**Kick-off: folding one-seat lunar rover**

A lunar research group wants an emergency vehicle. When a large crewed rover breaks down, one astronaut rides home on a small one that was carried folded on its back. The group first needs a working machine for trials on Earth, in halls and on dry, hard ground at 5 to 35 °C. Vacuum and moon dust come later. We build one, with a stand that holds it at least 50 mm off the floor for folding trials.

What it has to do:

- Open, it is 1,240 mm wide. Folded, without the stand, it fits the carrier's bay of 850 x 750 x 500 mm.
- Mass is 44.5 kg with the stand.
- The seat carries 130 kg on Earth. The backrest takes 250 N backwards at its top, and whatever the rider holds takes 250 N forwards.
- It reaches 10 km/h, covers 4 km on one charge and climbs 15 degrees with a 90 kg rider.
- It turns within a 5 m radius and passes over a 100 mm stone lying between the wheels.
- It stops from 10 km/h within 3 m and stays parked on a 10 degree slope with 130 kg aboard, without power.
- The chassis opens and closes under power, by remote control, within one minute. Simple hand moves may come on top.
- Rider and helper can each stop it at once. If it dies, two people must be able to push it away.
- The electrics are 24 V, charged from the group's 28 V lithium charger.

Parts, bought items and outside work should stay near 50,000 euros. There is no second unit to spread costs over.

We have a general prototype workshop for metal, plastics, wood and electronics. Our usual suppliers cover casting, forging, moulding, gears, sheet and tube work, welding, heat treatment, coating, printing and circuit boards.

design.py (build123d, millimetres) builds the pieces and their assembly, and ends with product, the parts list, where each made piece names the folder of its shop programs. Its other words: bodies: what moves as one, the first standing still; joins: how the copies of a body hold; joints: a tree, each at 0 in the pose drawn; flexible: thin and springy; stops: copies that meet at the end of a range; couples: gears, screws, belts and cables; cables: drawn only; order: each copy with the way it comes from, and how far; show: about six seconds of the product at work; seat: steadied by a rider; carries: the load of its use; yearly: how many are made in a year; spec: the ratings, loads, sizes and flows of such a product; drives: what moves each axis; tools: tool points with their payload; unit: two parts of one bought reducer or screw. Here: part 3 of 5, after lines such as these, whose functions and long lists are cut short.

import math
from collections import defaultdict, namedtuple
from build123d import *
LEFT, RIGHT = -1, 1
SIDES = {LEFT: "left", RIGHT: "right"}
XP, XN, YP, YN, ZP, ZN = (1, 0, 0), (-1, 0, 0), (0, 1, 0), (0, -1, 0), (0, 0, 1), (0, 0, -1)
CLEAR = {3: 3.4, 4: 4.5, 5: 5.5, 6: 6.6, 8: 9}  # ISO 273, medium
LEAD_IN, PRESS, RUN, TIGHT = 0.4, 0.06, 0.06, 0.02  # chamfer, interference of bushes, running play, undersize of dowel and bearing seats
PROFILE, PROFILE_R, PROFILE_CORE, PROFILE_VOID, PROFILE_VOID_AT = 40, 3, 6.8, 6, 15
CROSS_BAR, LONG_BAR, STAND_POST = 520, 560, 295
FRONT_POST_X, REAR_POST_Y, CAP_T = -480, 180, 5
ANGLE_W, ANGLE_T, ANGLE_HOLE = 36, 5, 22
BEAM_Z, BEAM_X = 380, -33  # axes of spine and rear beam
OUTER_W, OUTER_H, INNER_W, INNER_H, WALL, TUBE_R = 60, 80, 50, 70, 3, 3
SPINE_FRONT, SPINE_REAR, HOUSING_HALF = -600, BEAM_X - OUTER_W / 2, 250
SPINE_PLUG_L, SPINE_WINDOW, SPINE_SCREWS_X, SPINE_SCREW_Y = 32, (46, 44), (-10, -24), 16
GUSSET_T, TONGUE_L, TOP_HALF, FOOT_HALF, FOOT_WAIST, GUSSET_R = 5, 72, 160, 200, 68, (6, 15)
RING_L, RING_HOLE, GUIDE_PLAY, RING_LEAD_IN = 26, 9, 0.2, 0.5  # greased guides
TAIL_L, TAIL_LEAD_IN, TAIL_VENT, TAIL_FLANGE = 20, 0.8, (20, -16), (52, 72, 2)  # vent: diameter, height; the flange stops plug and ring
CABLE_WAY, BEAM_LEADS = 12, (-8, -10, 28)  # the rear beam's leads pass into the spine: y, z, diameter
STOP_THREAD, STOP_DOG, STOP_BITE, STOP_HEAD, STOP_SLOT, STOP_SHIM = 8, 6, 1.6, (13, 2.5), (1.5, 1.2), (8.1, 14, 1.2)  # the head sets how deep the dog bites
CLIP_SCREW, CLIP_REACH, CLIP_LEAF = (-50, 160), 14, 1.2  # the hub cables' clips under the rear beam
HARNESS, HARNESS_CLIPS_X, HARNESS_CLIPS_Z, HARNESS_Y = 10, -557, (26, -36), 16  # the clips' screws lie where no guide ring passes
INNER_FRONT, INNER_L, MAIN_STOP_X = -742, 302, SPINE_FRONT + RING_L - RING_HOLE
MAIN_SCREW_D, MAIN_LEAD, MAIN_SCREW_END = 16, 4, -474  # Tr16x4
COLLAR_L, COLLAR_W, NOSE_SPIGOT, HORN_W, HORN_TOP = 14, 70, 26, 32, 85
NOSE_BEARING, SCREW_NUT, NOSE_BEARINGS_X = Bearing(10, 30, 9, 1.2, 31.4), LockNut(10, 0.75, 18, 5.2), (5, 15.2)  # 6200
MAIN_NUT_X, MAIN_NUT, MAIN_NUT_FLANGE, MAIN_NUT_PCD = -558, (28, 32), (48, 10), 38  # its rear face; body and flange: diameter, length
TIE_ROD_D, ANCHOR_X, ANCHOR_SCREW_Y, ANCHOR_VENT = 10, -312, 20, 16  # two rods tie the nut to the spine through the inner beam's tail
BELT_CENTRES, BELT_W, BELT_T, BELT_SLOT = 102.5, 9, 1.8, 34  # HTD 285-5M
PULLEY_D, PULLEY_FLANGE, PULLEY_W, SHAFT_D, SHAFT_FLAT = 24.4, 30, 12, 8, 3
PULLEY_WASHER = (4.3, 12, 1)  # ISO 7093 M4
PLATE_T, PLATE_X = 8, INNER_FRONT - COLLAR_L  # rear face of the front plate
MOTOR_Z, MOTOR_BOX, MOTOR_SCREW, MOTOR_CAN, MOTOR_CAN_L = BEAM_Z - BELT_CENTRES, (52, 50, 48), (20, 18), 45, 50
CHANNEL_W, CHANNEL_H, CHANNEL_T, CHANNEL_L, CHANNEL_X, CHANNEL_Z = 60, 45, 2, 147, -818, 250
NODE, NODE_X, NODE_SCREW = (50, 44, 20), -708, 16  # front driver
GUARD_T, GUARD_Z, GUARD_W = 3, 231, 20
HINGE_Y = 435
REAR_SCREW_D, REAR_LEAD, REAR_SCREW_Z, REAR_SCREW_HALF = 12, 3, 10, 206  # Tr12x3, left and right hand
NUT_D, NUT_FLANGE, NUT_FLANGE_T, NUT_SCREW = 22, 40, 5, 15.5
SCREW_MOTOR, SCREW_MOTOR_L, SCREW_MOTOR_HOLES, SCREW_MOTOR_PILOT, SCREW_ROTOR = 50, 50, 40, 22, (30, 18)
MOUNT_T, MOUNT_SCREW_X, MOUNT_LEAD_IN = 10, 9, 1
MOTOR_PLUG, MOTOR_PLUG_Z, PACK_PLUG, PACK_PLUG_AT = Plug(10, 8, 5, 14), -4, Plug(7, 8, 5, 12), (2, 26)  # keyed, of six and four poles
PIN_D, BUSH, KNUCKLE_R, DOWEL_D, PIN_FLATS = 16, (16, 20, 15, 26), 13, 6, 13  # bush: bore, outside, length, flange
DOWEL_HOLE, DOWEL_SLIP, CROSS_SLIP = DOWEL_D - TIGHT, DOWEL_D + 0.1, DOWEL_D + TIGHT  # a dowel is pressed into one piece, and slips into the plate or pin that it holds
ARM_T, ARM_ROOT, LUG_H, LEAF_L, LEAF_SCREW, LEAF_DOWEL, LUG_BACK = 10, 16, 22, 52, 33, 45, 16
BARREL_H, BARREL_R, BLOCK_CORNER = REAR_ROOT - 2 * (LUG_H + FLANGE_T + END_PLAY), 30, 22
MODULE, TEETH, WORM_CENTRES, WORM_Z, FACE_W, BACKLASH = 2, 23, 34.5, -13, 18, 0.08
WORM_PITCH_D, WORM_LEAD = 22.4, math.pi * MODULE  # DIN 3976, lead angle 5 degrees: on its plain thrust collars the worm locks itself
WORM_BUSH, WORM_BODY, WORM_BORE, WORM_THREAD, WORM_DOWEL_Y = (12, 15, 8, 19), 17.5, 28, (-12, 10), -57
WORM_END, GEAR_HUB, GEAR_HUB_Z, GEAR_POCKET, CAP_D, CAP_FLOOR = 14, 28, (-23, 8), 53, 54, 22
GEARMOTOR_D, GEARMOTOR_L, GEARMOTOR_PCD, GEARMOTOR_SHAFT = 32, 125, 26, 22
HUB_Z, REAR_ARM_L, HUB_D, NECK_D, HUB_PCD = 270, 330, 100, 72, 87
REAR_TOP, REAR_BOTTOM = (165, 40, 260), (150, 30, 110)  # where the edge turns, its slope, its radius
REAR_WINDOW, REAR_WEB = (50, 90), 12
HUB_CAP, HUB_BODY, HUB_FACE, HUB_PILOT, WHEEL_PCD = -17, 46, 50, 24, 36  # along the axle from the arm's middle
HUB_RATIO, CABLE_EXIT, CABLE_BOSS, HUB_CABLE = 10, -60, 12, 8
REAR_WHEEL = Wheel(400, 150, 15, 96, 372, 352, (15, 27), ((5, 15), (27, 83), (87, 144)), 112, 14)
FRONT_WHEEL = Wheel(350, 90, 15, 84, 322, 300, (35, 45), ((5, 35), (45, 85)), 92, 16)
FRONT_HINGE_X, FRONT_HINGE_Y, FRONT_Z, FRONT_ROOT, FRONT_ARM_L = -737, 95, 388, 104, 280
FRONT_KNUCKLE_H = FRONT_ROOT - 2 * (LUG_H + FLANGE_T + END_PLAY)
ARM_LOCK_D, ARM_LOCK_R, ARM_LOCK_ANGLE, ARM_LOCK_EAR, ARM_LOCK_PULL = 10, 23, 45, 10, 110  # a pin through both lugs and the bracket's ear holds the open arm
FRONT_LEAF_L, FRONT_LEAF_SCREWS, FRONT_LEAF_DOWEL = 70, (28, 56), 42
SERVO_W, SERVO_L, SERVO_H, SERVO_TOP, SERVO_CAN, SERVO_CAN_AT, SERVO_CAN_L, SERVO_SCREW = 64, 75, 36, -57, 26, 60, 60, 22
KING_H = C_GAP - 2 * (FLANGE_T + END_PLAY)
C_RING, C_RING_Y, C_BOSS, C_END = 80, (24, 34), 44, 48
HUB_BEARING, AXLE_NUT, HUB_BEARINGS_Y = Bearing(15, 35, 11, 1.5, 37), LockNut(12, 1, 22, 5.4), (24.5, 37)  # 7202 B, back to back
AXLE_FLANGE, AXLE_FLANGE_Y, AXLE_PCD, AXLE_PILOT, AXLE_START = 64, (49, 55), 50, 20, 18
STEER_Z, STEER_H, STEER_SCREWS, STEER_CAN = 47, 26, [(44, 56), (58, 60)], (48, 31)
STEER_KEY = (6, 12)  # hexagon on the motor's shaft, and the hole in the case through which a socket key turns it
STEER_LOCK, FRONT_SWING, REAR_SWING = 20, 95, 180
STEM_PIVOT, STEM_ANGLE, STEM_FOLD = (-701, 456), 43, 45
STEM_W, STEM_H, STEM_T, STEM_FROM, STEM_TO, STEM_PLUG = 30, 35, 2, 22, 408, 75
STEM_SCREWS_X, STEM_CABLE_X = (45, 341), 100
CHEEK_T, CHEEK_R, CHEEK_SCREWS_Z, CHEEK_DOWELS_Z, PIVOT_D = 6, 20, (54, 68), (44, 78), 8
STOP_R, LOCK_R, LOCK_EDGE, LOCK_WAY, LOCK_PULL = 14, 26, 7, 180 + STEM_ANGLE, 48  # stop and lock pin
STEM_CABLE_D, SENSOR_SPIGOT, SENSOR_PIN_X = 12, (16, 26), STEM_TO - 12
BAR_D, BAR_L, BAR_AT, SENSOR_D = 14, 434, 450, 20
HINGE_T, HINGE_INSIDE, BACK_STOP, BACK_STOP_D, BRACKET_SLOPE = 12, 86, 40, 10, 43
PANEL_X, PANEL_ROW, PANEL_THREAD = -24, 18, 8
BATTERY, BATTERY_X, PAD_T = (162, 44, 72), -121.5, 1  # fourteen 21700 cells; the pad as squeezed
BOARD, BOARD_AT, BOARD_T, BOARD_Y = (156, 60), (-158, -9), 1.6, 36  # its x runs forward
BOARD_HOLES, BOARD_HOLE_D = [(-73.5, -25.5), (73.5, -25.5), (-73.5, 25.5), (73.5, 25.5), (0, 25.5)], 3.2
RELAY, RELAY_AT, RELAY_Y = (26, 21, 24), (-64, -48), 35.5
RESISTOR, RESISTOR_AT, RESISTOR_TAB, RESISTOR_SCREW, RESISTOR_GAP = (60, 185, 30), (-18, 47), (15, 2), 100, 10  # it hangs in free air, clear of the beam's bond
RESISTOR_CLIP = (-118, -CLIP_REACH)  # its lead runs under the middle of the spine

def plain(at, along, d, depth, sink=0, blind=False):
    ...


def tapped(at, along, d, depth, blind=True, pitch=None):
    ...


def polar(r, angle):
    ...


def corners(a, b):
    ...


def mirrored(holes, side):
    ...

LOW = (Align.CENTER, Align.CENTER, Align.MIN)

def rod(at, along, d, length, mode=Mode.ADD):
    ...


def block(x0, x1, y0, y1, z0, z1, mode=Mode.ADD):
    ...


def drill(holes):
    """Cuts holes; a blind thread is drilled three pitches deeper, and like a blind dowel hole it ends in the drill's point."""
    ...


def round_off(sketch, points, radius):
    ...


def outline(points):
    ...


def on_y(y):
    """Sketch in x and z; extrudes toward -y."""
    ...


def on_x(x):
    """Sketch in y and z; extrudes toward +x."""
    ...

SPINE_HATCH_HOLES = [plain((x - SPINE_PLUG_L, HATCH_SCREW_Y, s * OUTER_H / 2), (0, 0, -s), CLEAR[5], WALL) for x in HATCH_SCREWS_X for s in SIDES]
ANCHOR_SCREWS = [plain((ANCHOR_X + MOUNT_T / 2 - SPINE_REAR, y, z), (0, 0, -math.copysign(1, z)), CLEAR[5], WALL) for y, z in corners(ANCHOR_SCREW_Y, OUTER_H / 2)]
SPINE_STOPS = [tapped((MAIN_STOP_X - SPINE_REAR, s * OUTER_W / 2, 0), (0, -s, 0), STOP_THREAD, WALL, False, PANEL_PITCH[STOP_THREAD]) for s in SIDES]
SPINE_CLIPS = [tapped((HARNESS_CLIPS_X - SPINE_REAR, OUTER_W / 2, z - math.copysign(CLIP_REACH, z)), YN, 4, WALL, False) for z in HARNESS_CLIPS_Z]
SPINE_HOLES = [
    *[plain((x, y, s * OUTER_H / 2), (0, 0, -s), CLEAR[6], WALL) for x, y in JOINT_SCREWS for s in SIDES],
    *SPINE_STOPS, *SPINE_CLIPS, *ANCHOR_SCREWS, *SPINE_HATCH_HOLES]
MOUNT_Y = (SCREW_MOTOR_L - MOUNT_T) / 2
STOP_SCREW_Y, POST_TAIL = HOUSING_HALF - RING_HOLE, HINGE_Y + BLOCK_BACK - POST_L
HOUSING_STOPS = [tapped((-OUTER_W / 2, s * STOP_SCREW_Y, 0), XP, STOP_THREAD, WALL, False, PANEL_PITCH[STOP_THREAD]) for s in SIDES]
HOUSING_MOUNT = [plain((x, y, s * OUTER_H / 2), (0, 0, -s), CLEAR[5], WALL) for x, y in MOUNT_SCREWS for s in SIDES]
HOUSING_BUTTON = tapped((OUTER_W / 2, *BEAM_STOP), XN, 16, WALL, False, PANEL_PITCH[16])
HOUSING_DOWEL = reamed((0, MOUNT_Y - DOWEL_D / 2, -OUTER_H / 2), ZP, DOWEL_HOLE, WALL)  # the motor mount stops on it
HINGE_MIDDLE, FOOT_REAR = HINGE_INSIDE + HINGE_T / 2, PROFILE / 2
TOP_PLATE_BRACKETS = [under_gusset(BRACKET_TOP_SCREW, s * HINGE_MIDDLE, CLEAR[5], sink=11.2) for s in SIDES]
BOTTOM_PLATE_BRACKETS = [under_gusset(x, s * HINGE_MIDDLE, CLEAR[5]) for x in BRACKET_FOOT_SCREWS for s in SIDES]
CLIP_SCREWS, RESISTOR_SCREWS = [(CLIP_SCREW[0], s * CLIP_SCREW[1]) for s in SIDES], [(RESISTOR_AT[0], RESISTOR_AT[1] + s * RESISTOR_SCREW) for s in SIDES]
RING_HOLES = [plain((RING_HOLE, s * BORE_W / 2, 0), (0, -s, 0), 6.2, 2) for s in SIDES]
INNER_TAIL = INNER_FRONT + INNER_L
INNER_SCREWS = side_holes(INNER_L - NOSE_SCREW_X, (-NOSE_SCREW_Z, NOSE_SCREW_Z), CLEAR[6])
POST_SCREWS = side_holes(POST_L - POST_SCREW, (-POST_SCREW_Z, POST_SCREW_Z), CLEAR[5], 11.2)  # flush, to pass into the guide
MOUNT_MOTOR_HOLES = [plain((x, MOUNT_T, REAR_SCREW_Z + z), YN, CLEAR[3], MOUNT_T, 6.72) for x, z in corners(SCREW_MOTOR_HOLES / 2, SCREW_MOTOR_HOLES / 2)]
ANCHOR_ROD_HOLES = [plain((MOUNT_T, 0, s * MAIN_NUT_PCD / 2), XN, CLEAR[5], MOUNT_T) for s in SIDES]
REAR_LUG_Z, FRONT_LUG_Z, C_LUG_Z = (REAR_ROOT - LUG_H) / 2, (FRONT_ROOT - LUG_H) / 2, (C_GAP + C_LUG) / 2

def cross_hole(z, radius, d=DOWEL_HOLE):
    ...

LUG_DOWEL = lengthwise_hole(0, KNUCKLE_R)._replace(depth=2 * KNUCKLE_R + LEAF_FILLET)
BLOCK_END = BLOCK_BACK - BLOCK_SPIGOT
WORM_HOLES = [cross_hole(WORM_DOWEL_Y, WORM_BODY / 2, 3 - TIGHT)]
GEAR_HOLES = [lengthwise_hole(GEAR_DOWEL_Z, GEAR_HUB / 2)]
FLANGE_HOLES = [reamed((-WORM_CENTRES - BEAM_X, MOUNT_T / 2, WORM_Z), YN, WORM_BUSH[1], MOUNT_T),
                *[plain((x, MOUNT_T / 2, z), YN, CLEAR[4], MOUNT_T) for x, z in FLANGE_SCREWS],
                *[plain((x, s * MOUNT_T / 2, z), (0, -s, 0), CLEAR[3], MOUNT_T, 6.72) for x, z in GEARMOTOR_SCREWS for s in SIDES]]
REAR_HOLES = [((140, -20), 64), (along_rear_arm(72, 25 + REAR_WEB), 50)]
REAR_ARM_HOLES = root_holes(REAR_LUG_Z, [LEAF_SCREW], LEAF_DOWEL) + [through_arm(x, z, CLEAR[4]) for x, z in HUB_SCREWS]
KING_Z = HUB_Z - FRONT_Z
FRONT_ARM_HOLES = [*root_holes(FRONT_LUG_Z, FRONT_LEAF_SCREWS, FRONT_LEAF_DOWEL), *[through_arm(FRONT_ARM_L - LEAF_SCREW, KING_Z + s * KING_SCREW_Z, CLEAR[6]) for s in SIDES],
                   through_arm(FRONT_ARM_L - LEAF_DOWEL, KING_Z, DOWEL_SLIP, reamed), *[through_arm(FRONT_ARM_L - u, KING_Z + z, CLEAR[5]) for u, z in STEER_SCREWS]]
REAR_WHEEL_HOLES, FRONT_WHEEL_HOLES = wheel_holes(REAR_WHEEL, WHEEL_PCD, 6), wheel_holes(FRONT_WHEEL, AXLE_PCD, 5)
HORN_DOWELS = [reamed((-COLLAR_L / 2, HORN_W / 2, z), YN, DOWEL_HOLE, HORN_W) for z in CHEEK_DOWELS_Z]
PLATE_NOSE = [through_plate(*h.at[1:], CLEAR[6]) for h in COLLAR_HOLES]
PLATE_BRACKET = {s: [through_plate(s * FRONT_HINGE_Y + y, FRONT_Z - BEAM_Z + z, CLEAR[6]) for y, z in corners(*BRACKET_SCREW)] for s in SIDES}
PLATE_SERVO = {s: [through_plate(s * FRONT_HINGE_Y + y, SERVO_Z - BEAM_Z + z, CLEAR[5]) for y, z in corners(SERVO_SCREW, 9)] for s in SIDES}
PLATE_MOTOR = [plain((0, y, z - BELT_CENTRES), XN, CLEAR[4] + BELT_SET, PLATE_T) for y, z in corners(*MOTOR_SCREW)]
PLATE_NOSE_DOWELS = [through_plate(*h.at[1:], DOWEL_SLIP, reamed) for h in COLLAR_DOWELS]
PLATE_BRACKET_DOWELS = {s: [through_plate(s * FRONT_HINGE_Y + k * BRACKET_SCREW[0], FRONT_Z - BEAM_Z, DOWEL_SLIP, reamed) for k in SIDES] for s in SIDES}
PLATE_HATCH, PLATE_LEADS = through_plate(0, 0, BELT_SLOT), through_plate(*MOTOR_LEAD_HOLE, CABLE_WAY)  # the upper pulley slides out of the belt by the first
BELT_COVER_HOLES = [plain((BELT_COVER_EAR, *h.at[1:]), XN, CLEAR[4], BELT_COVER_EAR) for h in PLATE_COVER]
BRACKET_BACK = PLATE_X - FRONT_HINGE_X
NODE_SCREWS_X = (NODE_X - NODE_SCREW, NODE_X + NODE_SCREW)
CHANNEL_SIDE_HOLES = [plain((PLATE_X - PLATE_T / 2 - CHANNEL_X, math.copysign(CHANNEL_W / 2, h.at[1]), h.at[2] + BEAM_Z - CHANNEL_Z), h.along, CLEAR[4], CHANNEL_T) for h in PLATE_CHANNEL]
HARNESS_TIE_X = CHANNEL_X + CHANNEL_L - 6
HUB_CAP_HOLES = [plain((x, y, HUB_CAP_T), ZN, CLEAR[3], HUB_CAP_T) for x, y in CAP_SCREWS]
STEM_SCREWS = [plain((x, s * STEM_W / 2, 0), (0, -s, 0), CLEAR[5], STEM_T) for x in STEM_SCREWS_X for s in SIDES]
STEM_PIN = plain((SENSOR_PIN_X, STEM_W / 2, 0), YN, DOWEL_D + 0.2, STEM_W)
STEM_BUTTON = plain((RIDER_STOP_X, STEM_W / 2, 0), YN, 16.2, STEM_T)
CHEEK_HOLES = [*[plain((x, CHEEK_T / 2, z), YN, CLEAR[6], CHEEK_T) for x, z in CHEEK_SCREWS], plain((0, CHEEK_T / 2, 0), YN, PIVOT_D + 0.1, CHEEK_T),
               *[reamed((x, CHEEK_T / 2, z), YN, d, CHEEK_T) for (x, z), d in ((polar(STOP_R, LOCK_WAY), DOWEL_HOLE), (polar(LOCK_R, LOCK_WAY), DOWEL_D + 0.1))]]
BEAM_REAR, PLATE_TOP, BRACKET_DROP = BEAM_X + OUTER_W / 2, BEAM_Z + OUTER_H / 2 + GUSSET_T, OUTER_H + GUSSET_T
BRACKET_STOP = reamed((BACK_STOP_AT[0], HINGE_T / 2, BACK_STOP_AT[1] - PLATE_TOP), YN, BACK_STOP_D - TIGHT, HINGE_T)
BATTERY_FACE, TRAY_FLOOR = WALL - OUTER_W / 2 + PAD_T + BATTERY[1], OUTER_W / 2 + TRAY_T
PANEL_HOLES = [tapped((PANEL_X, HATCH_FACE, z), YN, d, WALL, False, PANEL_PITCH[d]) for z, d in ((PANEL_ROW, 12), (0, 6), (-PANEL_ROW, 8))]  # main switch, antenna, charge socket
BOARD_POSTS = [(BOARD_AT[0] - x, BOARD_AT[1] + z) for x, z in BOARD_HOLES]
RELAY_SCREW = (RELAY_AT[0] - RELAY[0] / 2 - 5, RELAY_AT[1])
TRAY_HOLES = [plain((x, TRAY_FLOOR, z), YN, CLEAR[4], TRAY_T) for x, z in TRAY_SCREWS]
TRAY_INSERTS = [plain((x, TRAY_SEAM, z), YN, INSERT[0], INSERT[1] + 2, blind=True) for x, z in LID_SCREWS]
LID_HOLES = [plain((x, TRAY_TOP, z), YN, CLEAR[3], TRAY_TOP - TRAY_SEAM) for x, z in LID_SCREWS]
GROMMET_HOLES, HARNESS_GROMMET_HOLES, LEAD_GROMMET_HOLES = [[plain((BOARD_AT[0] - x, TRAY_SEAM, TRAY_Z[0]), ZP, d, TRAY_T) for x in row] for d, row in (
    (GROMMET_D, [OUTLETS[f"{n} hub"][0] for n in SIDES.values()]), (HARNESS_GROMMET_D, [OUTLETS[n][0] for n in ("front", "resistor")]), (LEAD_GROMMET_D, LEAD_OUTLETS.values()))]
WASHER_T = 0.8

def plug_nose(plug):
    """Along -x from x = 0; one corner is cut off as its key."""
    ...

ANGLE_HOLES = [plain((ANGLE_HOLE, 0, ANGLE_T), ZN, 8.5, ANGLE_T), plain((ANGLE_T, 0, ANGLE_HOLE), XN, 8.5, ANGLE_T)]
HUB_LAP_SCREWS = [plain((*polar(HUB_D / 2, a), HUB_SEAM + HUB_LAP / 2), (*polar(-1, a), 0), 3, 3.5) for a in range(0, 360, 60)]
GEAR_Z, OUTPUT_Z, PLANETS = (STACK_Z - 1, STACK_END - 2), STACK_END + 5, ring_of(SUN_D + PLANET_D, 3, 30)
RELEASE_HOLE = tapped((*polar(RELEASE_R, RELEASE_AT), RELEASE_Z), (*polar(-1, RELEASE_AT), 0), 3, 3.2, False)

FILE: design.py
def make_gearmotor_shaft():  # its slot takes the pin in the worm
    with BuildPart() as part:
        rod((0, 0, -15.9), ZP, SHAFT_D - RUN, GEARMOTOR_SHAFT + 15.9)
        block(-1.53, 1.53, -5, 5, WORM_DOWEL_Y - BLOCK_END + MOUNT_T - 2, GEARMOTOR_SHAFT, Mode.SUBTRACT)
    return part.part


MOTOR_SOCKET = Location((-SCREW_MOTOR / 2, BEAM_LEADS[0], MOTOR_PLUG_Z - REAR_SCREW_Z), (0, 0, 180))  # sunk in the case, in line with the beam's hole
SCREW_MOTOR_TAPS = [tapped((x, MOUNT_Y, z), YN, 3, 7, False) for x, z in corners(SCREW_MOTOR_HOLES / 2, SCREW_MOTOR_HOLES / 2)]


def make_screw_motor():
    with BuildPart() as part:
        with BuildSketch(on_y(MOUNT_Y)) as case:
            Rectangle(SCREW_MOTOR, SCREW_MOTOR)
            chamfer(case.vertices(), 4)
        extrude(amount=SCREW_MOTOR_L)
        rod((0, MOUNT_Y, 0), YP, SCREW_MOTOR_PILOT, 2)
        rod((0, MOUNT_Y + 2, 0), YN, REAR_SCREW_D + RUN, SCREW_MOTOR_L + 2, Mode.SUBTRACT)
        rod((0, MOUNT_Y - 12, 0), YN, SCREW_ROTOR[0] + 0.6, SCREW_ROTOR[1] + 0.1, Mode.SUBTRACT)
        add(MOTOR_SOCKET * plug_nose(MOTOR_PLUG), mode=Mode.SUBTRACT)
        drill(SCREW_MOTOR_TAPS)
    return part.part


def make_twin_screw():  # with the motor's rotor
    with BuildPart() as part:
        rod((0, -REAR_SCREW_HALF, 0), YP, REAR_SCREW_D, 2 * REAR_SCREW_HALF)
        chamfer(part.edges().filter_by(GeomType.CIRCLE), REAR_LEAD * 2 / 3)
        rod((0, MOUNT_Y - 12.05, 0), YN, *SCREW_ROTOR)
    return part.part


FLANGE_NUT_HOLES = [plain((TAIL_L + NUT_FLANGE_T, s * NUT_SCREW, REAR_SCREW_Z), XN, CLEAR[4], NUT_FLANGE_T) for s in SIDES]


def make_flange_nut():
    with BuildPart() as part:
        rod((2, 0, REAR_SCREW_Z), XP, NUT_D, TAIL_L)
        rod((TAIL_L, 0, REAR_SCREW_Z), XP, NUT_FLANGE, NUT_FLANGE_T)
        drill([*FLANGE_NUT_HOLES, plain((2, 0, REAR_SCREW_Z), XP, REAR_SCREW_D + RUN, 2 * TAIL_L, REAR_SCREW_D + 2)])
    return part.part


PULLEY_X = -COLLAR_L + 0.5


def d_shaft(x0, x1):
    """8 mm shaft along x with a flat underneath."""
    with BuildPart() as part:
        rod((x0, 0, 0), XP, SHAFT_D, x1 - x0)
        block(x0, x1, -SHAFT_D, SHAFT_D, -SHAFT_D, -SHAFT_FLAT, Mode.SUBTRACT)
    return part.part


SCREW_END_HOLES = [tapped((PULLEY_X + 0.5, 0, 0), XP, 4, 8)]


def make_main_screw():
    shoulder = NOSE_BEARINGS_X[1] + NOSE_BEARING[2]
    with BuildPart() as part:
        add(d_shaft(SCREW_END_HOLES[0].at[0], PULLEY_X + PULLEY_W))
        rod((PULLEY_X + PULLEY_W, 0, 0), XP, NOSE_BEARING[0], shoulder - PULLEY_X - PULLEY_W)
        rod((shoulder, 0, 0), XP, MAIN_SCREW_D, MAIN_SCREW_END - INNER_FRONT - shoulder)
        drill(SCREW_END_HOLES)
    return part.part


MAIN_NUT_HOLES = [plain((-MAIN_NUT_FLANGE[1], 0, s * MAIN_NUT_PCD / 2), XP, CLEAR[5], MAIN_NUT_FLANGE[1]) for s in SIDES]


def make_main_nut():  # its rear face is x = 0
    with BuildPart() as part:
        with BuildSketch(on_x(0)):
            Circle(MAIN_NUT_FLANGE[0] / 2)
            Rectangle(MAIN_NUT[0], MAIN_NUT_FLANGE[0], mode=Mode.INTERSECT)
        extrude(amount=-MAIN_NUT_FLANGE[1])
        rod((-MAIN_NUT_FLANGE[1], 0, 0), XN, MAIN_NUT[0], MAIN_NUT[1] - MAIN_NUT_FLANGE[1])
        drill([*MAIN_NUT_HOLES, plain((0, 0, 0), XN, MAIN_SCREW_D + RUN, MAIN_NUT[1])])
    return part.part


PULLEY_HOLES = [tapped((PULLEY_W / 2, 0, -PULLEY_D / 2), ZP, 3, PULLEY_D / 2 - SHAFT_FLAT, False)]


def make_pulley():
    with BuildPart() as part:
        rod((0, 0, 0), XP, PULLEY_D, PULLEY_W)
        for x in (0, PULLEY_W - 1):
            rod((x, 0, 0), XP, PULLEY_FLANGE, 1)
        add(d_shaft(0, PULLEY_W), mode=Mode.SUBTRACT)
        drill(PULLEY_HOLES)
    return part.part


def make_plain_pulley():  # without flanges, so that it slides into the belt's teeth
    with BuildPart() as part:
        rod((0, 0, 0), XP, PULLEY_D, PULLEY_W)
        chamfer(part.edges().filter_by(GeomType.CIRCLE), 1)
        add(d_shaft(0, PULLEY_W), mode=Mode.SUBTRACT)
    return part.part


def make_belt():  # its teeth lie in the pulleys' grooves and are not drawn
    with BuildPart() as part:
        with BuildSketch(on_x(0)):
            SlotCenterToCenter(BELT_CENTRES, PULLEY_D + 2 * BELT_T, rotation=90)
            SlotCenterToCenter(BELT_CENTRES, PULLEY_D, rotation=90, mode=Mode.SUBTRACT)
        extrude(amount=BELT_W / 2, both=True)
    return part.part


MAIN_MOTOR_HOLES = [tapped((0, y, z), XN, 4, 10, False) for y, z in corners(*MOTOR_SCREW)]
CAN_X, CAN_TOP = -MOTOR_BOX[0] / 2 - 2, MOTOR_BOX[2] / 2 + MOTOR_CAN_L


def make_main_gearbox():
    with BuildPart() as part:
        block(-MOTOR_BOX[0], 0, -MOTOR_BOX[1] / 2, MOTOR_BOX[1] / 2, -MOTOR_BOX[2] / 2, MOTOR_BOX[2] / 2)
        fillet(part.edges().filter_by(Axis.X), 3)
        rod((0, 0, 0), XP, 16, 2)
        drill([*MAIN_MOTOR_HOLES, plain((2, 0, 0), XN, SHAFT_D + RUN, 32)])
    return part.part


def make_main_motor():
    with BuildPart() as part:
        rod((CAN_X, 0, MOTOR_BOX[2] / 2), ZP, MOTOR_CAN, MOTOR_CAN_L)
        fillet(part.edges().sort_by(Axis.Z)[-1], 3)
        rod((CAN_X, 0, CAN_TOP), ZP, 16, 4)
        with Locations((CAN_X, 0, CAN_TOP - 14)), PolarLocations(MOTOR_CAN / 2, 4, 45):
            with Locations((0, -5), (0, 5)):
                Box(10, 7, 5, mode=Mode.SUBTRACT)  # vents
        with Locations([(CAN_X, s * 14, CAN_TOP + 3) for s in SIDES]):
            Box(5, 1, 6)
    return part.part


def make_main_motor_shaft():
    with BuildPart() as part:
        rod((-29.9, 0, 0), XP, SHAFT_D, 29.9 + PLATE_T + 0.5)
        add(d_shaft(PLATE_T + 0.5, PLATE_T + 0.5 + PULLEY_W))
    return part.part


SERVO_HUB = 22
SERVO_HOLES = [tapped((BRACKET_BACK, y, SERVO_TOP - SERVO_H / 2 + z), XP, 5, 9, False) for y, z in corners(SERVO_SCREW, 9)]


def make_swing_servo():
    """Its last stage is a steel worm quadrant of 29 mm radius, which holds the arm against a blocked wheel."""
    with BuildPart() as part:
        block(BRACKET_BACK, SERVO_L, -SERVO_W / 2, SERVO_W / 2, SERVO_TOP - SERVO_H, SERVO_TOP)
        fillet(part.edges().filter_by(Axis.Z).sort_by(Axis.X)[-2:], SERVO_W / 2 - 2)
        drill([*SERVO_HOLES, plain((0, 0, SERVO_TOP), ZN, SERVO_HUB + RUN, SERVO_H - 3)])
    return part.part


def make_swing_motor():
    with BuildPart() as part:
        rod((SERVO_CAN_AT, 0, SERVO_TOP - SERVO_H), ZN, SERVO_CAN, SERVO_CAN_L)
    return part.part


def servo_hub(z0, z1):
    """Hollow output with two flats."""
    with BuildPart() as part:
        with BuildSketch(Plane.XY.offset(z0)):
            Circle(PIN_D / 2)
            Rectangle(PIN_D + 1, PIN_FLATS, mode=Mode.INTERSECT)
        bore = extrude(amount=z1 - z0, mode=Mode.PRIVATE)
        rod((0, 0, z0), ZP, SERVO_HUB, z1 - z0)
        add(bore, mode=Mode.SUBTRACT)
    return part.part


def make_swing_hub():
    return servo_hub(SERVO_TOP - SERVO_H + 3.1, SERVO_TOP - 0.2)


STEER_HOLES = [tapped((u, ARM_T / 2, z), YP, 5, 12, False) for u, z in STEER_SCREWS]


def steering_servo(side):
    """Its last stage is a steel worm quadrant of 20 mm radius."""
    with BuildPart() as part:
        with BuildSketch(Plane.XY.offset(STEER_Z)) as case:
            Circle(15)
            add(outline([(-22, ARM_T / 2), (66, ARM_T / 2), (66, 46), (36, 46), (-22, 15)]))
            round_off(case, [(66, 46), (36, 46), (-22, 15)], 12)
        extrude(amount=STEER_H)
        drill([*STEER_HOLES, plain((0, 0, STEER_Z), ZP, SERVO_HUB + RUN, STEER_H - 2), plain((*STEER_CAN, STEER_Z), ZP, STEER_KEY[1], STEER_H)])
        if side == LEFT:
            mirror(about=Plane.XZ, mode=Mode.REPLACE)
    return part.part


def make_steering_motor():
    with BuildPart() as part:
        rod((0, 0, STEER_Z), ZN, SERVO_CAN, 58)
        with BuildSketch(Plane.XY.offset(STEER_Z)):
            RegularPolygon(STEER_KEY[0] / 2, 6, major_radius=False)
        extrude(amount=STEER_H - 2)
    return part.part


def make_steering_hub():
    return servo_hub(STEER_Z + 0.2, STEER_Z + STEER_H - 2.1)


NODE_HOLES = [tapped((s * NODE_SCREW, 0, 0), ZP, 4, 11, False) for s in SIDES]


def make_front_driver():
    with BuildPart() as part:
        Box(*NODE, align=LOW)
        with Locations([(x, y, NODE[2]) for x in (-16, 0, 16) for y in (-11, 11)]):
            Box(9, 12, 6, align=LOW)  # keyed sockets
        with Locations((-16, 0, NODE[2])):
            Box(9, 8, 6, align=LOW)  # the rider's stop button
        drill(NODE_HOLES)
    return part.part


SENSOR_TOP = BAR_AT + 15

SENSOR_HOLES = [tapped((SENSOR_TOP, 0, 0), XN, 5, 9, False)]


def make_grip_sensor():
    with BuildPart() as part:
        rod((STEM_TO + 2, 0, 0), XN, SENSOR_SPIGOT[0] - RUN, SENSOR_SPIGOT[1])
        rod((STEM_TO + 2, 0, 0), XP, SENSOR_D, SENSOR_TOP - STEM_TO - 2)
        drill([*SENSOR_HOLES, STEM_PIN._replace(d=DOWEL_D), plain((BAR_AT, SENSOR_D, 0), YN, BAR_D + 0.1, 2 * SENSOR_D)])
    return part.part


PACK_MIDDLE = (BATTERY_X, BATTERY_FACE - BATTERY[1] / 2, BATTERY[2] / 2 + WALL - OUTER_H / 2)
PACK_SOCKET = Pos(BATTERY[0] / 2, PACK_PLUG_AT[0] - PACK_MIDDLE[1], PACK_PLUG_AT[1] - PACK_MIDDLE[2])  # for the main switch and the charge socket


def make_battery():
    with BuildPart() as part:
        Box(*BATTERY)
        fillet(part.edges().filter_by(Axis.Z), 3)
        add(PACK_SOCKET * plug_nose(PACK_PLUG), mode=Mode.SUBTRACT)
    return part.part


def make_thermal_pad():
    with BuildPart() as part:
        Box(BATTERY[0] - 6, PAD_T, BATTERY[2] - 4)
    return part.part


def make_foam_strip():
    with BuildPart() as part:
        Box(BATTERY[0] - 6, 20, OUTER_H - 2 * WALL - BATTERY[2], align=LOW)
    return part.part


RESISTOR_HOLES = [plain((0, s * RESISTOR_SCREW, -RESISTOR_TAB[1]), ZP, CLEAR[4], RESISTOR_TAB[1]) for s in SIDES]
RESISTOR_GLAND = (-RESISTOR[0] / 2 - 6, -RESISTOR_AT[1], -RESISTOR[2] / 2)


def make_brake_resistor():  # it hangs under z = 0
    (w, length, h), (tab, t) = RESISTOR, RESISTOR_TAB
    with BuildPart() as part:
        block(5 - w / 2, w / 2 - 5, -length / 2 - tab, length / 2 + tab, -t, 0)
        block(-w / 2, w / 2, -length / 2, length / 2, -h, 0)
        with Locations((0, 0, -h)), GridLocations(7, 0, 8, 1):
            Box(3.5, length, 6, mode=Mode.SUBTRACT)  # ribs
        rod(RESISTOR_GLAND, XP, HARNESS + 6, w / 2)
        drill(RESISTOR_HOLES)
    return part.part


def make_contactor():
    with BuildPart() as part:
        block(-RELAY[0] / 2, RELAY[0] / 2, 0, RELAY[1], -RELAY[2] / 2, RELAY[2] / 2)
        block(-RELAY[0] / 2 - 9, 0, 0, 2, -4, 4)
        drill([plain((RELAY_SCREW[0] - RELAY_AT[0], 0, 0), YP, 2.5, 2)])
    return part.part


def panel_part(thread, inside, outside):
    """Screws into a wall whose face is z = 0; outside: (diameter, height) steps."""
    with BuildPart() as part:
        rod((0, 0, 0), ZN, thread, PANEL_THREAD)
        rod((0, 0, 0), ZN, thread * 0.75, inside)
        z = 0
        for d, height in outside:
            rod((0, 0, z), ZP, d, height)
            z += height
    return part.part


# ---------------------------------------------------------------- where each copy goes, in the order of assembly

places, bodies, joins, order = defaultdict(list), defaultdict(list, frame=[]), [], []
open_groups = [order]


def frame(origin, z=ZP, x=None):
    return Location(Plane(origin, x_dir=x, z_dir=z))


def toward(place, way):
    return [round(v, 4) for v in (place * Pos(*way)).position - place.position]


def spot(place, *point):
    return [round(v, 3) for v in (place * Pos(*point)).position]


def copy_of(piece, body, place):
    places[piece].append(place)
    bodies[body].append(f"{piece}-{len(places[piece])}")
    return bodies[body][-1]


def step(copies, way=None, travel=0, **words):
    open_groups[-1].append({"put": copies, **({"from": list(way), "travel": travel} if way else {}), **words})


def put(piece, body, place, way=None, travel=0, join=None, **words):
    name = copy_of(piece, body, place)
    step([name], way, travel, **words)
    joins.extend([name, other, join[0]] for other in (join or ())[1:])
    return name


def fasten(piece, body, place, holes, travel=40, join=None, sunk=0):
    """A screw in the mouth of each hole."""
    by_way = defaultdict(list)
    for h in holes:
        out = -Vector(h.along)
        name = copy_of(piece, body, place * frame(Vector(h.at) - out * sunk, out))
        by_way[tuple(toward(place, out))].append(name)
        joins.extend([name, other, join[0]] for other in (join or ())[1:])
    for way, names in by_way.items():
        step(names, way, travel)
    return [name for names in by_way.values() for name in names]


def dowel(d, length, body, place, holes, into, proud=0, kind="Dowel"):
    return fasten(f"{kind} {d}x{length}", body, place, holes, length + 30, ("press", *into), length - proud)


class aside:
    """What is put inside this block is built first, and goes in as one."""

    def __init__(self, name, way, travel):
        self.name, self.way, self.travel = name, way, travel

    def __enter__(self):
        open_groups[-1].append({"group": self.name, "steps": []})
        open_groups.append(open_groups[-1][-1]["steps"])

    def __exit__(self, *error):
        open_groups.pop()
        step(["@" + self.name], self.way, self.travel)


def flip(side):
    return Rot(90 - 90 * side, 0, 0)


def from_face(holes, y):
    """The same holes, entered at the arm's face y."""
    return [h._replace(at=(h.at[0], y, h.at[2]), along=(0, -math.copysign(1, y), 0)) for h in holes]


def of_size(holes, d):
    return [h for h in holes if h.d == d]


def bushes(body, place, height, bottom=None, top=None):
    for s, seat in ((-1, bottom), (1, top)):
        if seat:
            put("Pivot bush", body, place * frame((0, 0, s * height / 2), (0, 0, s)), (0, 0, s), 30, ("press", seat))


def bearing(name, fixed, turning, place, way, seat):
    rings = [copy_of(f"{name} outer ring", fixed, place), copy_of(f"{name} inner ring", turning, place)]
    step(rings, way, 40)
    joins.append([rings[0], seat, "press"])


def put_lugs(piece, body, place, leaf, lug_z):
    at = {s: place * Pos(0, 0, s * lug_z) * flip(leaf) for s in SIDES}
    return {put(piece, body, at[s], (0, 0, s), 70): at[s] for s in SIDES}


def pin_lugs(body, lugs):
    for lug, at in lugs.items():
        dowel(DOWEL_D, 24, body, at, [LUG_DOWEL], (lug,), -1)


def screw_arm(body, place, leaf, leaves, holes):
    """An arm is dowelled and screwed to its two lugs, and to a kingpin block if it has one."""
    for other, hole in zip(leaves, of_size(holes, DOWEL_SLIP)):
        dowel(DOWEL_D, 18, body, place, from_face([hole], -leaf * ARM_T / 2), (other,))
    screws = from_face(of_size(holes, CLEAR[6]), -leaf * ARM_T / 2)
    fasten("Screw M6x20", body, place, [h for h in screws if h.at[0] < FRONT_LEAF_SCREWS[1]])
    fasten("Screw M6x18", body, place, [h for h in screws if h.at[0] >= FRONT_LEAF_SCREWS[1]])


def pin_tail(body, place, plug):
    """Two dowels tie guide ring, tube and plug together."""
    dowel(DOWEL_D, 12, body, place, RING_HOLES, (plug,), -0.5, "Pull dowel")


def stop_screws(place, holes):
    fasten("Stop shim", "frame", place, holes, 20)
    fasten("Stop screw", "frame", place, holes, 30, sunk=-STOP_SHIM[2])


def clip_on(piece, screw, place):
    put(piece, "frame", place, toward(place, ZN), 20)
    fasten(screw, "frame", place, [plain((0, 0, -CLIP_LEAF), ZP, CLEAR[4], CLIP_LEAF)])


def stand():
    top = PROFILE
    bars = {"cross": put("Cross bar", "frame", frame((0, -CROSS_BAR / 2, top / 2), YP, XP))}
    corner_places = [*[frame((0, s * (REAR_POST_Y + top / 2), top), ZP, (0, s, 0)) for s in SIDES], *[frame((FRONT_POST_X + s * top / 2, 0, top), ZP, (s, 0, 0)) for s in (RIGHT, LEFT)],
                     *[frame((-top / 2, s * top / 2, top / 2), XN, (0, s, 0)) for s in SIDES]]
    put("Long bar", "frame", frame((-top / 2, 0, top / 2), XN, YP), XN, 40)
    posts = [put("Stand post", "frame", Pos(x, y, top), ZP, 40) for x, y in ((0, -REAR_POST_Y), (0, REAR_POST_Y), (FRONT_POST_X, 0))]
    for at in corner_places:
        for origin, normal, slot in (((ANGLE_HOLE, 0, 0), ZP, XP), ((0, 0, ANGLE_HOLE), XP, ZP)):
            way = toward(at, slot)
            put("T-nut", "frame", at * frame(origin, normal, slot), XN if way[0] else way, 580)
        put("Corner bracket", "frame", at, toward(at, (0.707, 0, 0.707)), 50)
        fasten("Screw M8x16", "frame", at, ANGLE_HOLES)
    for s in SIDES:
        put("End cap", "frame", frame((0, s * CROSS_BAR / 2, top / 2), (0, s, 0), XP), (0, s, 0), 20, ("press", bars["cross"]))
        put("Peg M8x16", "frame", Pos(0, s * REAR_POST_Y, top + STAND_POST + 4), ZP, 25)
    return [*posts[:2], put("End cap", "frame", Pos(FRONT_POST_X, 0, top + STAND_POST), ZP, 20, ("press", posts[2]))]


BEAM, SPINE = Pos(BEAM_X, 0, BEAM_Z), Pos(SPINE_REAR, 0, BEAM_Z)
TRAY, NOSE, PLATE = Pos(SPINE_REAR - SPINE_PLUG_L, 0, BEAM_Z), Pos(INNER_FRONT, 0, BEAM_Z), Pos(PLATE_X, 0, BEAM_Z)
ON_BOARD = TRAY * frame((BOARD_AT[0], BOARD_Y, BOARD_AT[1]), YP, XN)
UNDER_PLATE = BEAM_Z - OUTER_H / 2 - GUSSET_T
UNDER_SPACERS = Pos(*RESISTOR_AT, UNDER_PLATE - RESISTOR_GAP)
TWIN_MOTOR, PACK = BEAM * Pos(0, 0, REAR_SCREW_Z), TRAY * Pos(PACK_MIDDLE)
POST = {s: frame((BEAM_X, s * POST_TAIL, BEAM_Z), ZP, (0, s, 0)) for s in SIDES}
STEM = Pos(STEM_PIVOT[0], 0, STEM_PIVOT[1]) * Rot(0, -STEM_ANGLE, 0)
MAIN_MOTOR = Pos(PLATE_X - PLATE_T, 0, MOTOR_Z)
REAR_HINGE = {s: Pos(0, s * HINGE_Y, BEAM_Z) for s in SIDES}
HUB = {s: frame((REAR_ARM_L, s * HINGE_Y, HUB_Z), (0, s, 0), (polar(1, CABLE_EXIT)[0], 0, polar(1, CABLE_EXIT)[1])) for s in SIDES}
FRONT_HINGE = {s: Pos(FRONT_HINGE_X, s * FRONT_HINGE_Y, FRONT_Z) for s in SIDES}
FRONT_ARM = {s: FRONT_HINGE[s] * Rot(0, 0, FRONT_SWING * s) for s in SIDES}
ARM_LOCK = {s: FRONT_ARM[s] * Pos(*polar(ARM_LOCK_R, -s * ARM_LOCK_ANGLE), FRONT_ROOT / 2) for s in SIDES}
KING = {s: FRONT_ARM[s] * Pos(FRONT_ARM_L, 0, KING_Z) * Rot(0, 0, 180) for s in SIDES}
KNUCKLE = {s: Pos(KING[s].position) * Rot(0, 0, -90 * s) for s in SIDES}
TIES = [(REAR_HOLES[0], 82.7), (REAR_HOLES[1], 90 - REAR_BOTTOM[1])]  # hole, and the way from the edge into it


def through_gusset(holes):
    """Screws that pass a plate before the tube's wall."""
    return [h._replace(at=(*h.at[:2], h.at[2] - h.along[2] * GUSSET_T)) for h in holes]


def chassis(posts):
    """Beam and spine lie between two plates. The beam is bonded to them with epoxy, so that no weld draws its bore."""
    lower, upper = SPINE * Pos(0, 0, -OUTER_H / 2 - GUSSET_T), SPINE * Pos(0, 0, OUTER_H / 2)
    with aside("chassis", ZP, 40):
        bottom = put("Bottom plate", "frame", lower)
        with aside("beam", ZP, 20):
            housing = put("Rear housing", "frame", BEAM)
            dowel(DOWEL_D, 8, "frame", BEAM, [HOUSING_DOWEL], (housing,))
        with aside("spine", ZP, 20):
            spine = put("Spine", "frame", SPINE)
            put("Spine plug", "frame", SPINE, XP, 60)
        with aside("top plate", ZP, 100):
            top = put("Top plate", "frame", upper)
            for s in SIDES:
                at = Pos(0, s * HINGE_MIDDLE, PLATE_TOP)
                with aside(f"{SIDES[s]} seat bracket", ZP, 100):
                    dowel(BACK_STOP_D, 28, "frame", at, [BRACKET_STOP], (put("Seat bracket", "frame", at),), (28 - HINGE_T) / 2)
            fasten("Countersunk M5x16", "frame", upper, TOP_PLATE_BRACKETS)
        fasten("Screw M6x20", "frame", SPINE, through_gusset(of_size(SPINE_HOLES, CLEAR[6])))
        fasten("Screw M5x16", "frame", lower, BOTTOM_PLATE_BRACKETS)
    joins.extend([[top, housing, "glue"], [bottom, housing, "glue"], *[[piece, post, "rests"] for piece, post in zip((bottom, bottom, spine), posts)]])
    for x, y in CLIP_SCREWS:
        clip_on("Cable clip", "Screw M4x6", Pos(x, y, UNDER_PLATE))
    clip_on("Harness clip", "Screw M4x6", Pos(*RESISTOR_CLIP, UNDER_PLATE) * Rot(0, 0, -90))


def twin_screw():
    """The motor goes down the beam without a lead, until its mount meets the dowel."""
    with aside("twin screw", YP, 480):
        step([copy_of("Screw motor", "frame", TWIN_MOTOR), copy_of("Twin screw", "twin screw", TWIN_MOTOR)])
        put("Motor mount", "frame", BEAM * Pos(0, MOUNT_Y, 0), YP, 200)
        fasten("Countersunk M3x16", "frame", BEAM * Pos(0, MOUNT_Y, 0), MOUNT_MOTOR_HOLES)
    fasten("Screw M5x16", "frame", BEAM, through_gusset(HOUSING_MOUNT))
    fasten("Stop button", "frame", BEAM, [HOUSING_BUTTON])
    step([copy_of("Resistor spacer", "frame", UNDER_SPACERS * Pos(0, s * RESISTOR_SCREW, 0)) for s in SIDES], ZN, 20)
    put("Brake resistor", "frame", UNDER_SPACERS, ZN, 20)
    fasten("Screw M4x16", "frame", UNDER_SPACERS, RESISTOR_HOLES)


def electrics():
    """Both plugs are reached through the hatch's opening. The lid goes on last, when all leads are plugged in."""
    put("Motor plug", "frame", TWIN_MOTOR * MOTOR_SOCKET, join=("press", "Screw motor-1"), path=[[-60, 0, 0], [0, 70, 0]])
    with aside("battery", YP, 70):
        pack = put("Battery", "frame", PACK)
        put("Thermal pad", "frame", PACK * Pos(0, -(BATTERY[1] + PAD_T) / 2, 0), YN, 10, ("glue", pack))
        put("Foam strip", "frame", PACK * Pos(0, 0, BATTERY[2] / 2), ZP, 10, ("glue", pack))
    put("Pack plug", "frame", PACK * PACK_SOCKET, join=("press", pack), path=[[10, 0, 0], [0, 50, 0]])
    with aside("hatch", YP, 40):
        put("Hatch", "frame", TRAY)
        for piece, hole in zip(("Main switch", "Antenna", "Charge socket"), PANEL_HOLES):
            fasten(piece, "frame", TRAY, [hole])
    fasten("Screw M5x10", "frame", SPINE, SPINE_HATCH_HOLES)
    with aside("tray", YP, 20):
        fasten("Insert M3", "frame", TRAY, TRAY_INSERTS, 10, ("press", put("Tray", "frame", TRAY)))
        put("Contactor", "frame", TRAY * Pos(RELAY_AT[0], RELAY_Y, RELAY_AT[1]), YP, 40)
        fasten("Tapping screw", "frame", TRAY, [plain((RELAY_SCREW[0], RELAY_Y + 2, RELAY_SCREW[1]), YN, 2.5, 2)])
    fasten("Screw M4x8", "frame", TRAY, TRAY_HOLES)
    put("Control board", "frame", ON_BOARD, YP, 40)
    fasten("Tapping screw", "frame", TRAY, [plain((x, BOARD_Y + BOARD_T, z), YN, BOARD_HOLE_D, BOARD_T) for x, z in BOARD_POSTS])
    for piece, holes in (("Grommet", GROMMET_HOLES), ("Harness grommet", HARNESS_GROMMET_HOLES), ("Lead grommet", LEAD_GROMMET_HOLES)):
        step([copy_of(piece, "frame", TRAY * Pos(h.at)) for h in holes], YP, 20)


def close_tray():
    put("Tray lid", "frame", TRAY, YP, 20)
    fasten("Screw M3x18", "frame", TRAY, LID_HOLES)


def rear_corner(s):
    """Each post is finished on the bench. Both are then offered to the twin screw at once, which draws them in by their nuts, in step."""
    name, out, back, at = SIDES[s], (0, s, 0), (0, -s, 0), REAR_HINGE[s]
    post, arm, worm, wheel = f"{name} post", f"{name} rear arm", f"{name} worm", f"{name} rear wheel"
    on_worm = lambda y: at * frame((-WORM_CENTRES, s * y, WORM_Z), out, XP)
    tube = frame((BEAM_X, s * POST_TAIL, BEAM_Z), (0, 0, s), out)
    with aside(post, out, 100):
        housing = put(f"{name.title()} hinge block", post, at)
        bushes(post, at, BARREL_H, bottom=housing)
        put("Worm bush", post, on_worm(WORM_END) * Rot(180, 0, 0), back, 100, ("press", housing))
        with aside(f"{name} worm wheel", ZP, 120):
            put("Rear pin", arm, at * Rot(0, 0, 90))
            dowel(DOWEL_D, 24, arm, at, GEAR_HOLES, (put("Worm wheel", arm, at, ZN, 80),), -2)
        cap = put("Bearing cap", post, at, ZP, 70, ("press", housing))
        bushes(post, at, BARREL_H, top=cap)
        with aside(worm, back, 100):
            shaft = put("Worm", worm, on_worm(0))
            dowel(3, 16, worm, on_worm(0), WORM_HOLES, (shaft,), (16 - WORM_BODY) / 2)
        open_groups[-1][-1].update(lead=WORM_LEAD, at=spot(on_worm(0), 0, 0, 0))
        flange = at * Pos(BEAM_X, s * (BLOCK_END - MOUNT_T / 2), 0)
        with aside(f"{name} swing motor", back, 40):
            plate = put("Motor flange", post, flange)
            put("Worm bush", post, on_worm(BLOCK_END), out, 20, ("press", plate))
            step([copy_of("Gearmotor", post, on_worm(BLOCK_END - MOUNT_T)), copy_of("Gearmotor shaft", worm, on_worm(BLOCK_END - MOUNT_T))], back, 40)
            fasten("Countersunk M3x16", post, flange, [h for h in FLANGE_HOLES if h.sink > 0 and h.d == CLEAR[3] and h.along == back])
        fasten("Cap screw M4x18", post, flange, from_face(of_size(FLANGE_HOLES, CLEAR[4]), -s * MOUNT_T / 2), 150)
        put("Sliding post", post, tube, back, 180)
        fasten("Countersunk M5x12", post, tube, POST_SCREWS)
        put("Guide ring", "frame", frame((BEAM_X, s * HOUSING_HALF, BEAM_Z), ZP, back), back, 90)
        put("Guide ring", post, POST[s], back, 40)
        with aside(f"{name} tail", back, 40):
            plug = put("Tail plug", post, POST[s])
            put(f"{name.title()} flange nut", post, POST[s], out, 40)
            fasten("Screw M4x12", post, POST[s], FLANGE_NUT_HOLES)
        pin_tail(post, POST[s], plug)
    stop_screws(BEAM, [HOUSING_STOPS[s > 0]])
    lugs = put_lugs("Stop lug", arm, at, s, REAR_LUG_Z)
    pin_lugs(arm, lugs)
    plate = put("Rear arm", arm, at, back, 60)
    screw_arm(arm, at, s, lugs, REAR_ARM_HOLES)
    hub, rotor = HUB[s], f"{name} hub rotor"
    fixed = ("Hub case", "Hub cover", "Hub driver", "Hub shield", "Hub stator", "Hub winding", "Hall board", "Ring gear", "Cross roller outer ring", "Brake magnet", "Brake armature")
    step([*[copy_of(piece, arm, hub) for piece in fixed], *[copy_of("Hub screw", arm, hub * frame(h.at, -Vector(h.along))) for h in HUB_LAP_SCREWS],
          *[copy_of("Rotor bearing", arm, hub * Pos(0, 0, z)) for z in (1.5, 7)], copy_of("Hub rotor", rotor, hub), copy_of("Brake disc", rotor, hub), copy_of("Brake lever", f"{name} brake lever", hub),
          copy_of("Planet carrier", wheel, hub), copy_of("Cross roller inner ring", wheel, hub), *[copy_of("Planet", wheel, hub * Pos(x, y)) for x, y in PLANETS]],
         out, 40)
    fasten("Screw M4x16", arm, at, from_face(of_size(REAR_ARM_HOLES, CLEAR[4]), -s * ARM_T / 2))
    fasten("Brake knob", f"{name} brake lever", hub, [RELEASE_HOLE], 15)
    rim = hub * Pos(0, 0, HUB_FACE - REAR_WHEEL.web[0])
    with aside(wheel, out, 60):
        put("Rear tread", wheel, rim, join=("glue", put("Rear wheel", wheel, rim)), in_place="wound")
    fasten("Screw M6x20", wheel, rim, REAR_WHEEL_HOLES)
    for (centre, d), angle in TIES:
        x, z = (c + v for c, v in zip(centre, polar(-(d + REAR_WEB + HUB_CABLE + 0.6) / 2, angle)))
        put("Cable tie", arm, at * Pos(x, 0, z) * Rot(0, -angle, 0), join=("tie", plate), in_place="tied")


def front_corner(s):
    name, out, back, at, king = SIDES[s], (0, s, 0), (0, -s, 0), FRONT_HINGE[s], KING[s]
    arm, knuckle, wheel = f"{name} front arm", f"{name} knuckle", f"{name} front wheel"
    with aside(f"{name} hinge bracket", XP, 40):
        bracket = put("Hinge bracket", "nose", at * flip(s))
        bushes("nose", at, FRONT_KNUCKLE_H, bracket, bracket)
    dowel(DOWEL_D, 16, "nose", PLATE, PLATE_BRACKET_DOWELS[s], (bracket,))
    fasten("Screw M6x16", "nose", PLATE, PLATE_BRACKET[s])
    with aside(arm, out, 200):
        put("Front arm", arm, FRONT_ARM[s])
        lugs = put_lugs("Arm lug", arm, FRONT_ARM[s], -s, FRONT_LUG_Z)
        eye = put("Kingpin block", arm, king * flip(s), toward(king, (0, s, 0)), 40)
        bushes(arm, king, KING_H, eye, eye)
        screw_arm(arm, FRONT_ARM[s], -s, [*lugs, eye], FRONT_ARM_HOLES)
    pin = FRONT_ARM[s] * Rot(0, 0, 90)
    put("Front pin", arm, pin, ZP, 150)
    pin_lugs(arm, lugs)
    step([copy_of("Swing servo", "nose", at), copy_of("Swing motor", "nose", at), copy_of("Swing hub", arm, pin)], ZN, 50)
    fasten("Screw M5x16", "nose", PLATE, PLATE_SERVO[s])
    put("Arm lock pin", f"{name} arm lock", ARM_LOCK[s], ZP, ARM_LOCK_PULL)
    c = KNUCKLE[s] * Rot(0, 0, 90)
    axle = c * frame((0, 0, 0), YP, XP)
    with aside(knuckle, out, 60):
        fork = put("C-arm", knuckle, c)
        between = axle * Pos(0, 0, HUB_BEARINGS_Y[1] - HUB_BEARING.ring)
        put("Hub retaining ring", knuckle, between, out, 30, ("snap", fork))
        bearing("Hub bearing", knuckle, wheel, axle * Pos(0, 0, HUB_BEARINGS_Y[1]), out, fork)
        put("Stub axle", wheel, axle, out, 50)
        put("Axle shim", wheel, between, back, 60)
        bearing("Hub bearing", knuckle, wheel, axle * Pos(0, 0, HUB_BEARINGS_Y[0]), back, fork)
        put("Axle nut", wheel, axle * Pos(0, 0, HUB_BEARINGS_Y[0]), back, 50)
        cap = c * frame((0, C_RING_Y[0], 0), YN, XP)
        put("Hub cap", knuckle, cap, back, 50)
        fasten("Screw M3x16", knuckle, cap, HUB_CAP_HOLES)
    put("Kingpin", knuckle, KNUCKLE[s], ZP, 130)
    dowel(DOWEL_D, 24, knuckle, KNUCKLE[s], mirrored([cross_hole(C_LUG_Z, KNUCKLE_R)], s), (fork,), -1)
    step([copy_of(f"{name.title()} steering servo", arm, king), copy_of("Steering motor", arm, king * Pos(STEER_CAN[0], s * STEER_CAN[1])), copy_of("Steering hub", knuckle, KNUCKLE[s])], ZP, 100)
    fasten("Screw M5x20", arm, FRONT_ARM[s], from_face(of_size(FRONT_ARM_HOLES, CLEAR[5]), s * ARM_T / 2))
    rim = axle * Pos(0, 0, AXLE_FLANGE_Y[1] - FRONT_WHEEL.web[0])
    with aside(wheel, out, 80):
        put("Front tread", wheel, rim, join=("glue", put("Front wheel", wheel, rim)), in_place="wound")
    fasten("Screw M5x16", wheel, rim, FRONT_WHEEL_HOLES)

def nose():
    tube = frame((INNER_TAIL, 0, BEAM_Z), ZP, XN)
    along = lambda x: NOSE * frame((x, 0, 0), XP, YP)
    upper, lower = [Pos(INNER_FRONT + PULLEY_X, 0, z) for z in (BEAM_Z, MOTOR_Z)]
    nut, anchor = Pos(MAIN_NUT_X, 0, BEAM_Z), Pos(ANCHOR_X, 0, BEAM_Z)
    with aside("inner beam", XN, 320):
        housing = put("Nose block", "nose", NOSE)
        dowel(DOWEL_D, 45, "nose", NOSE, HORN_DOWELS, (housing,), (45 - HORN_W) / 2)
        put("Screw retaining ring", "nose", along(NOSE_BEARINGS_X[1] - NOSE_BEARING.ring), XP, 30, ("snap", housing))
        bearing("Screw bearing", "nose", "main screw", along(NOSE_BEARINGS_X[1]), XP, housing)
        with aside("main screw", XP, 60):
            step([copy_of("Main screw", "main screw", NOSE), copy_of("Main nut", "frame", nut)])
            step([copy_of("Tie rod", "frame", nut * frame((0, 0, h.at[2]), XP)) for h in MAIN_NUT_HOLES], XP, 120)
            fasten("Screw M5x20", "frame", nut, MAIN_NUT_HOLES, 25)
        put("Screw shim", "main screw", along(NOSE_BEARINGS_X[1] - NOSE_BEARING.ring), XN, 50)
        bearing("Screw bearing", "nose", "main screw", along(NOSE_BEARINGS_X[0]), XN, housing)
        put("Screw nut", "main screw", along(NOSE_BEARINGS_X[0]), XN, 40)
        put("Inner beam", "nose", tube, XP, 450)
        fasten("Screw M6x14", "nose", tube, INNER_SCREWS)
        put("Guide ring", "frame", frame((SPINE_FRONT + RING_L, 0, BEAM_Z), ZP, XN), XP, 310)
        put("Guide ring", "nose", tube, XP, 170)
        pin_tail("nose", tube, put("Beam plug", "nose", tube, XP, 170))
        put("Nut anchor", "frame", anchor, XP, 20)
        fasten("Screw M5x20", "frame", anchor, ANCHOR_ROD_HOLES)
    fasten("Screw M5x10", "frame", SPINE, ANCHOR_SCREWS)
    stop_screws(SPINE, SPINE_STOPS)
    for hole in SPINE_CLIPS:
        clip_on("Harness clip", "Screw M4x5", SPINE * frame(hole.at, YN, (0, 0, -math.copysign(1, hole.at[2]))))
    with aside("front plate", XN, 40):
        plate = put("Front plate", "nose", PLATE)
        fasten("Cable bush", "nose", PLATE, [PLATE_LEADS], 20, ("press", plate))
        step([copy_of("Main gearbox", "nose", MAIN_MOTOR), copy_of("Main motor", "nose", MAIN_MOTOR), copy_of("Main motor shaft", "main motor", MAIN_MOTOR)], XN, 40)
        fasten("Washer M4", "nose", PLATE, PLATE_MOTOR, 20)
        fasten("Screw M4x16", "nose", PLATE, PLATE_MOTOR, sunk=-WASHER_T)
        put("Pulley", "main motor", lower, XP, 30)
        fasten("Set screw M3x8", "main motor", lower, PULLEY_HOLES, 20, sunk=PULLEY_HOLES[0].depth - 8)
    dowel(DOWEL_D, 16, "nose", PLATE, PLATE_NOSE_DOWELS, (housing,))
    fasten("Screw M6x20", "nose", PLATE, PLATE_NOSE, 25)
    put("Belt", "nose", Pos(INNER_FRONT + PULLEY_X + PULLEY_W / 2, 0, (BEAM_Z + MOTOR_Z) / 2), in_place="threaded")  # slack, over the lower pulley's flange and the bare shaft
    put("Plain pulley", "main screw", upper, XN, 30)
    put("Pulley washer", "main screw", upper * frame((0, 0, 0), XN), XN, 20)
    fasten("Screw M4x8", "main screw", upper, [plain((-PULLEY_WASHER[2], 0, 0), XP, *PULLEY_WASHER[::2])])
    fasten("Blanking plug", "nose", PLATE, [PLATE_HATCH], 15, ("press", plate))
    put("Belt cover", "nose", PLATE, XP, 25)
    fasten("Screw M4x12", "nose", PLATE, BELT_COVER_HOLES)
    channel = Pos(CHANNEL_X, 0, CHANNEL_Z)
    trough = put("Motor channel", "nose", channel, ZN, 60)
    fasten("Screw M4x8", "nose", channel, CHANNEL_SIDE_HOLES)
    put("Front driver", "nose", Pos(NODE_X, 0, CHANNEL_Z + CHANNEL_T), XP, 80)
    put("Harness tie", "nose", frame((HARNESS_TIE_X, HARNESS_Y, CHANNEL_Z + (CHANNEL_T + HARNESS) / 2), XP, ZN), join=("tie", trough), in_place="tied")
    for s in SIDES:
        front_corner(s)
    for x in NODE_SCREWS_X:
        put("Guard spacer", "nose", Pos(x, 0, GUARD_Z + GUARD_T), ZN, 30)
    put("Guard", "nose", Pos(NODE_X, 0, GUARD_Z), ZN, 30)
    fasten("Screw M4x30", "nose", Pos(0, 0, GUARD_Z), [plain((x, 0, 0), ZP, CLEAR[4], GUARD_T) for x in NODE_SCREWS_X])


def handlebar():
    pivot, outside = Pos(STEM_PIVOT[0], 0, STEM_PIVOT[1]), HORN_W / 2 + CHEEK_T
    cheeks = [put("Stem cheek", "nose", pivot * Pos(0, s * (HORN_W + CHEEK_T) / 2, 0), (0, s, 0), 20) for s in SIDES]
    fasten("Screw M6x55", "nose", pivot, from_face(CHEEK_HOLES[:2], -outside), 60)
    fasten("Lock nut M6", "nose", pivot, from_face(CHEEK_HOLES[:2], outside), 20)
    with aside("stem", toward(STEM, XP), 60):
        put("Stem", "stem", STEM)
        put("Stem heel", "stem", STEM, toward(STEM, XN), 50)
        head = put("Stem head", "stem", STEM, toward(STEM, XP), 80)
        fasten("Screw M5x10", "stem", STEM, STEM_SCREWS)
        put("Stem grommet", "stem", STEM * frame((STEM_CABLE_X, STEM_W / 2, 0), YN), YP, 20)
        put("Grip sensor", "stem", STEM, toward(STEM, XP), 40)
        dowel(DOWEL_D, STEM_W, "stem", STEM, [STEM_PIN], (head,))
        fasten("Stop button", "stem", STEM, [STEM_BUTTON])
        put("Handlebar", "stem", STEM * frame((BAR_AT, 0, 0), YP), YP, 240)
        fasten("Set screw M5x8", "stem", STEM, SENSOR_HOLES, 20, sunk=SENSOR_TOP - BAR_AT - BAR_D / 2 - 8)
    for s in SIDES:
        put("Friction washer", "nose", pivot * frame((0, s * STEM_W / 2, 0), (0, s, 0)), ZP, 50)
    fasten("Screw M8x55", "nose", pivot, from_face(CHEEK_HOLES[2:3], -outside), 60)
    fasten("Lock nut M8", "nose", pivot, from_face(CHEEK_HOLES[2:3], outside), 20)
    fasten("Lock pin", "lock pin", pivot, from_face(CHEEK_HOLES[4:], outside), LOCK_PULL)
    return dowel(DOWEL_D, 45, "nose", pivot, from_face(CHEEK_HOLES[3:4], -outside), cheeks, 0.5)[0]


def swing_in(piece, body, place, rung, normal, angle, *welded_to):
    """A coped rung is turned into its place between two bars."""
    return put(piece, body, place, normal, 20, ("weld", *welded_to), turn={"at": spot(place, rung.span / 2, 0, 0), "axis": list(normal), "angle": angle})
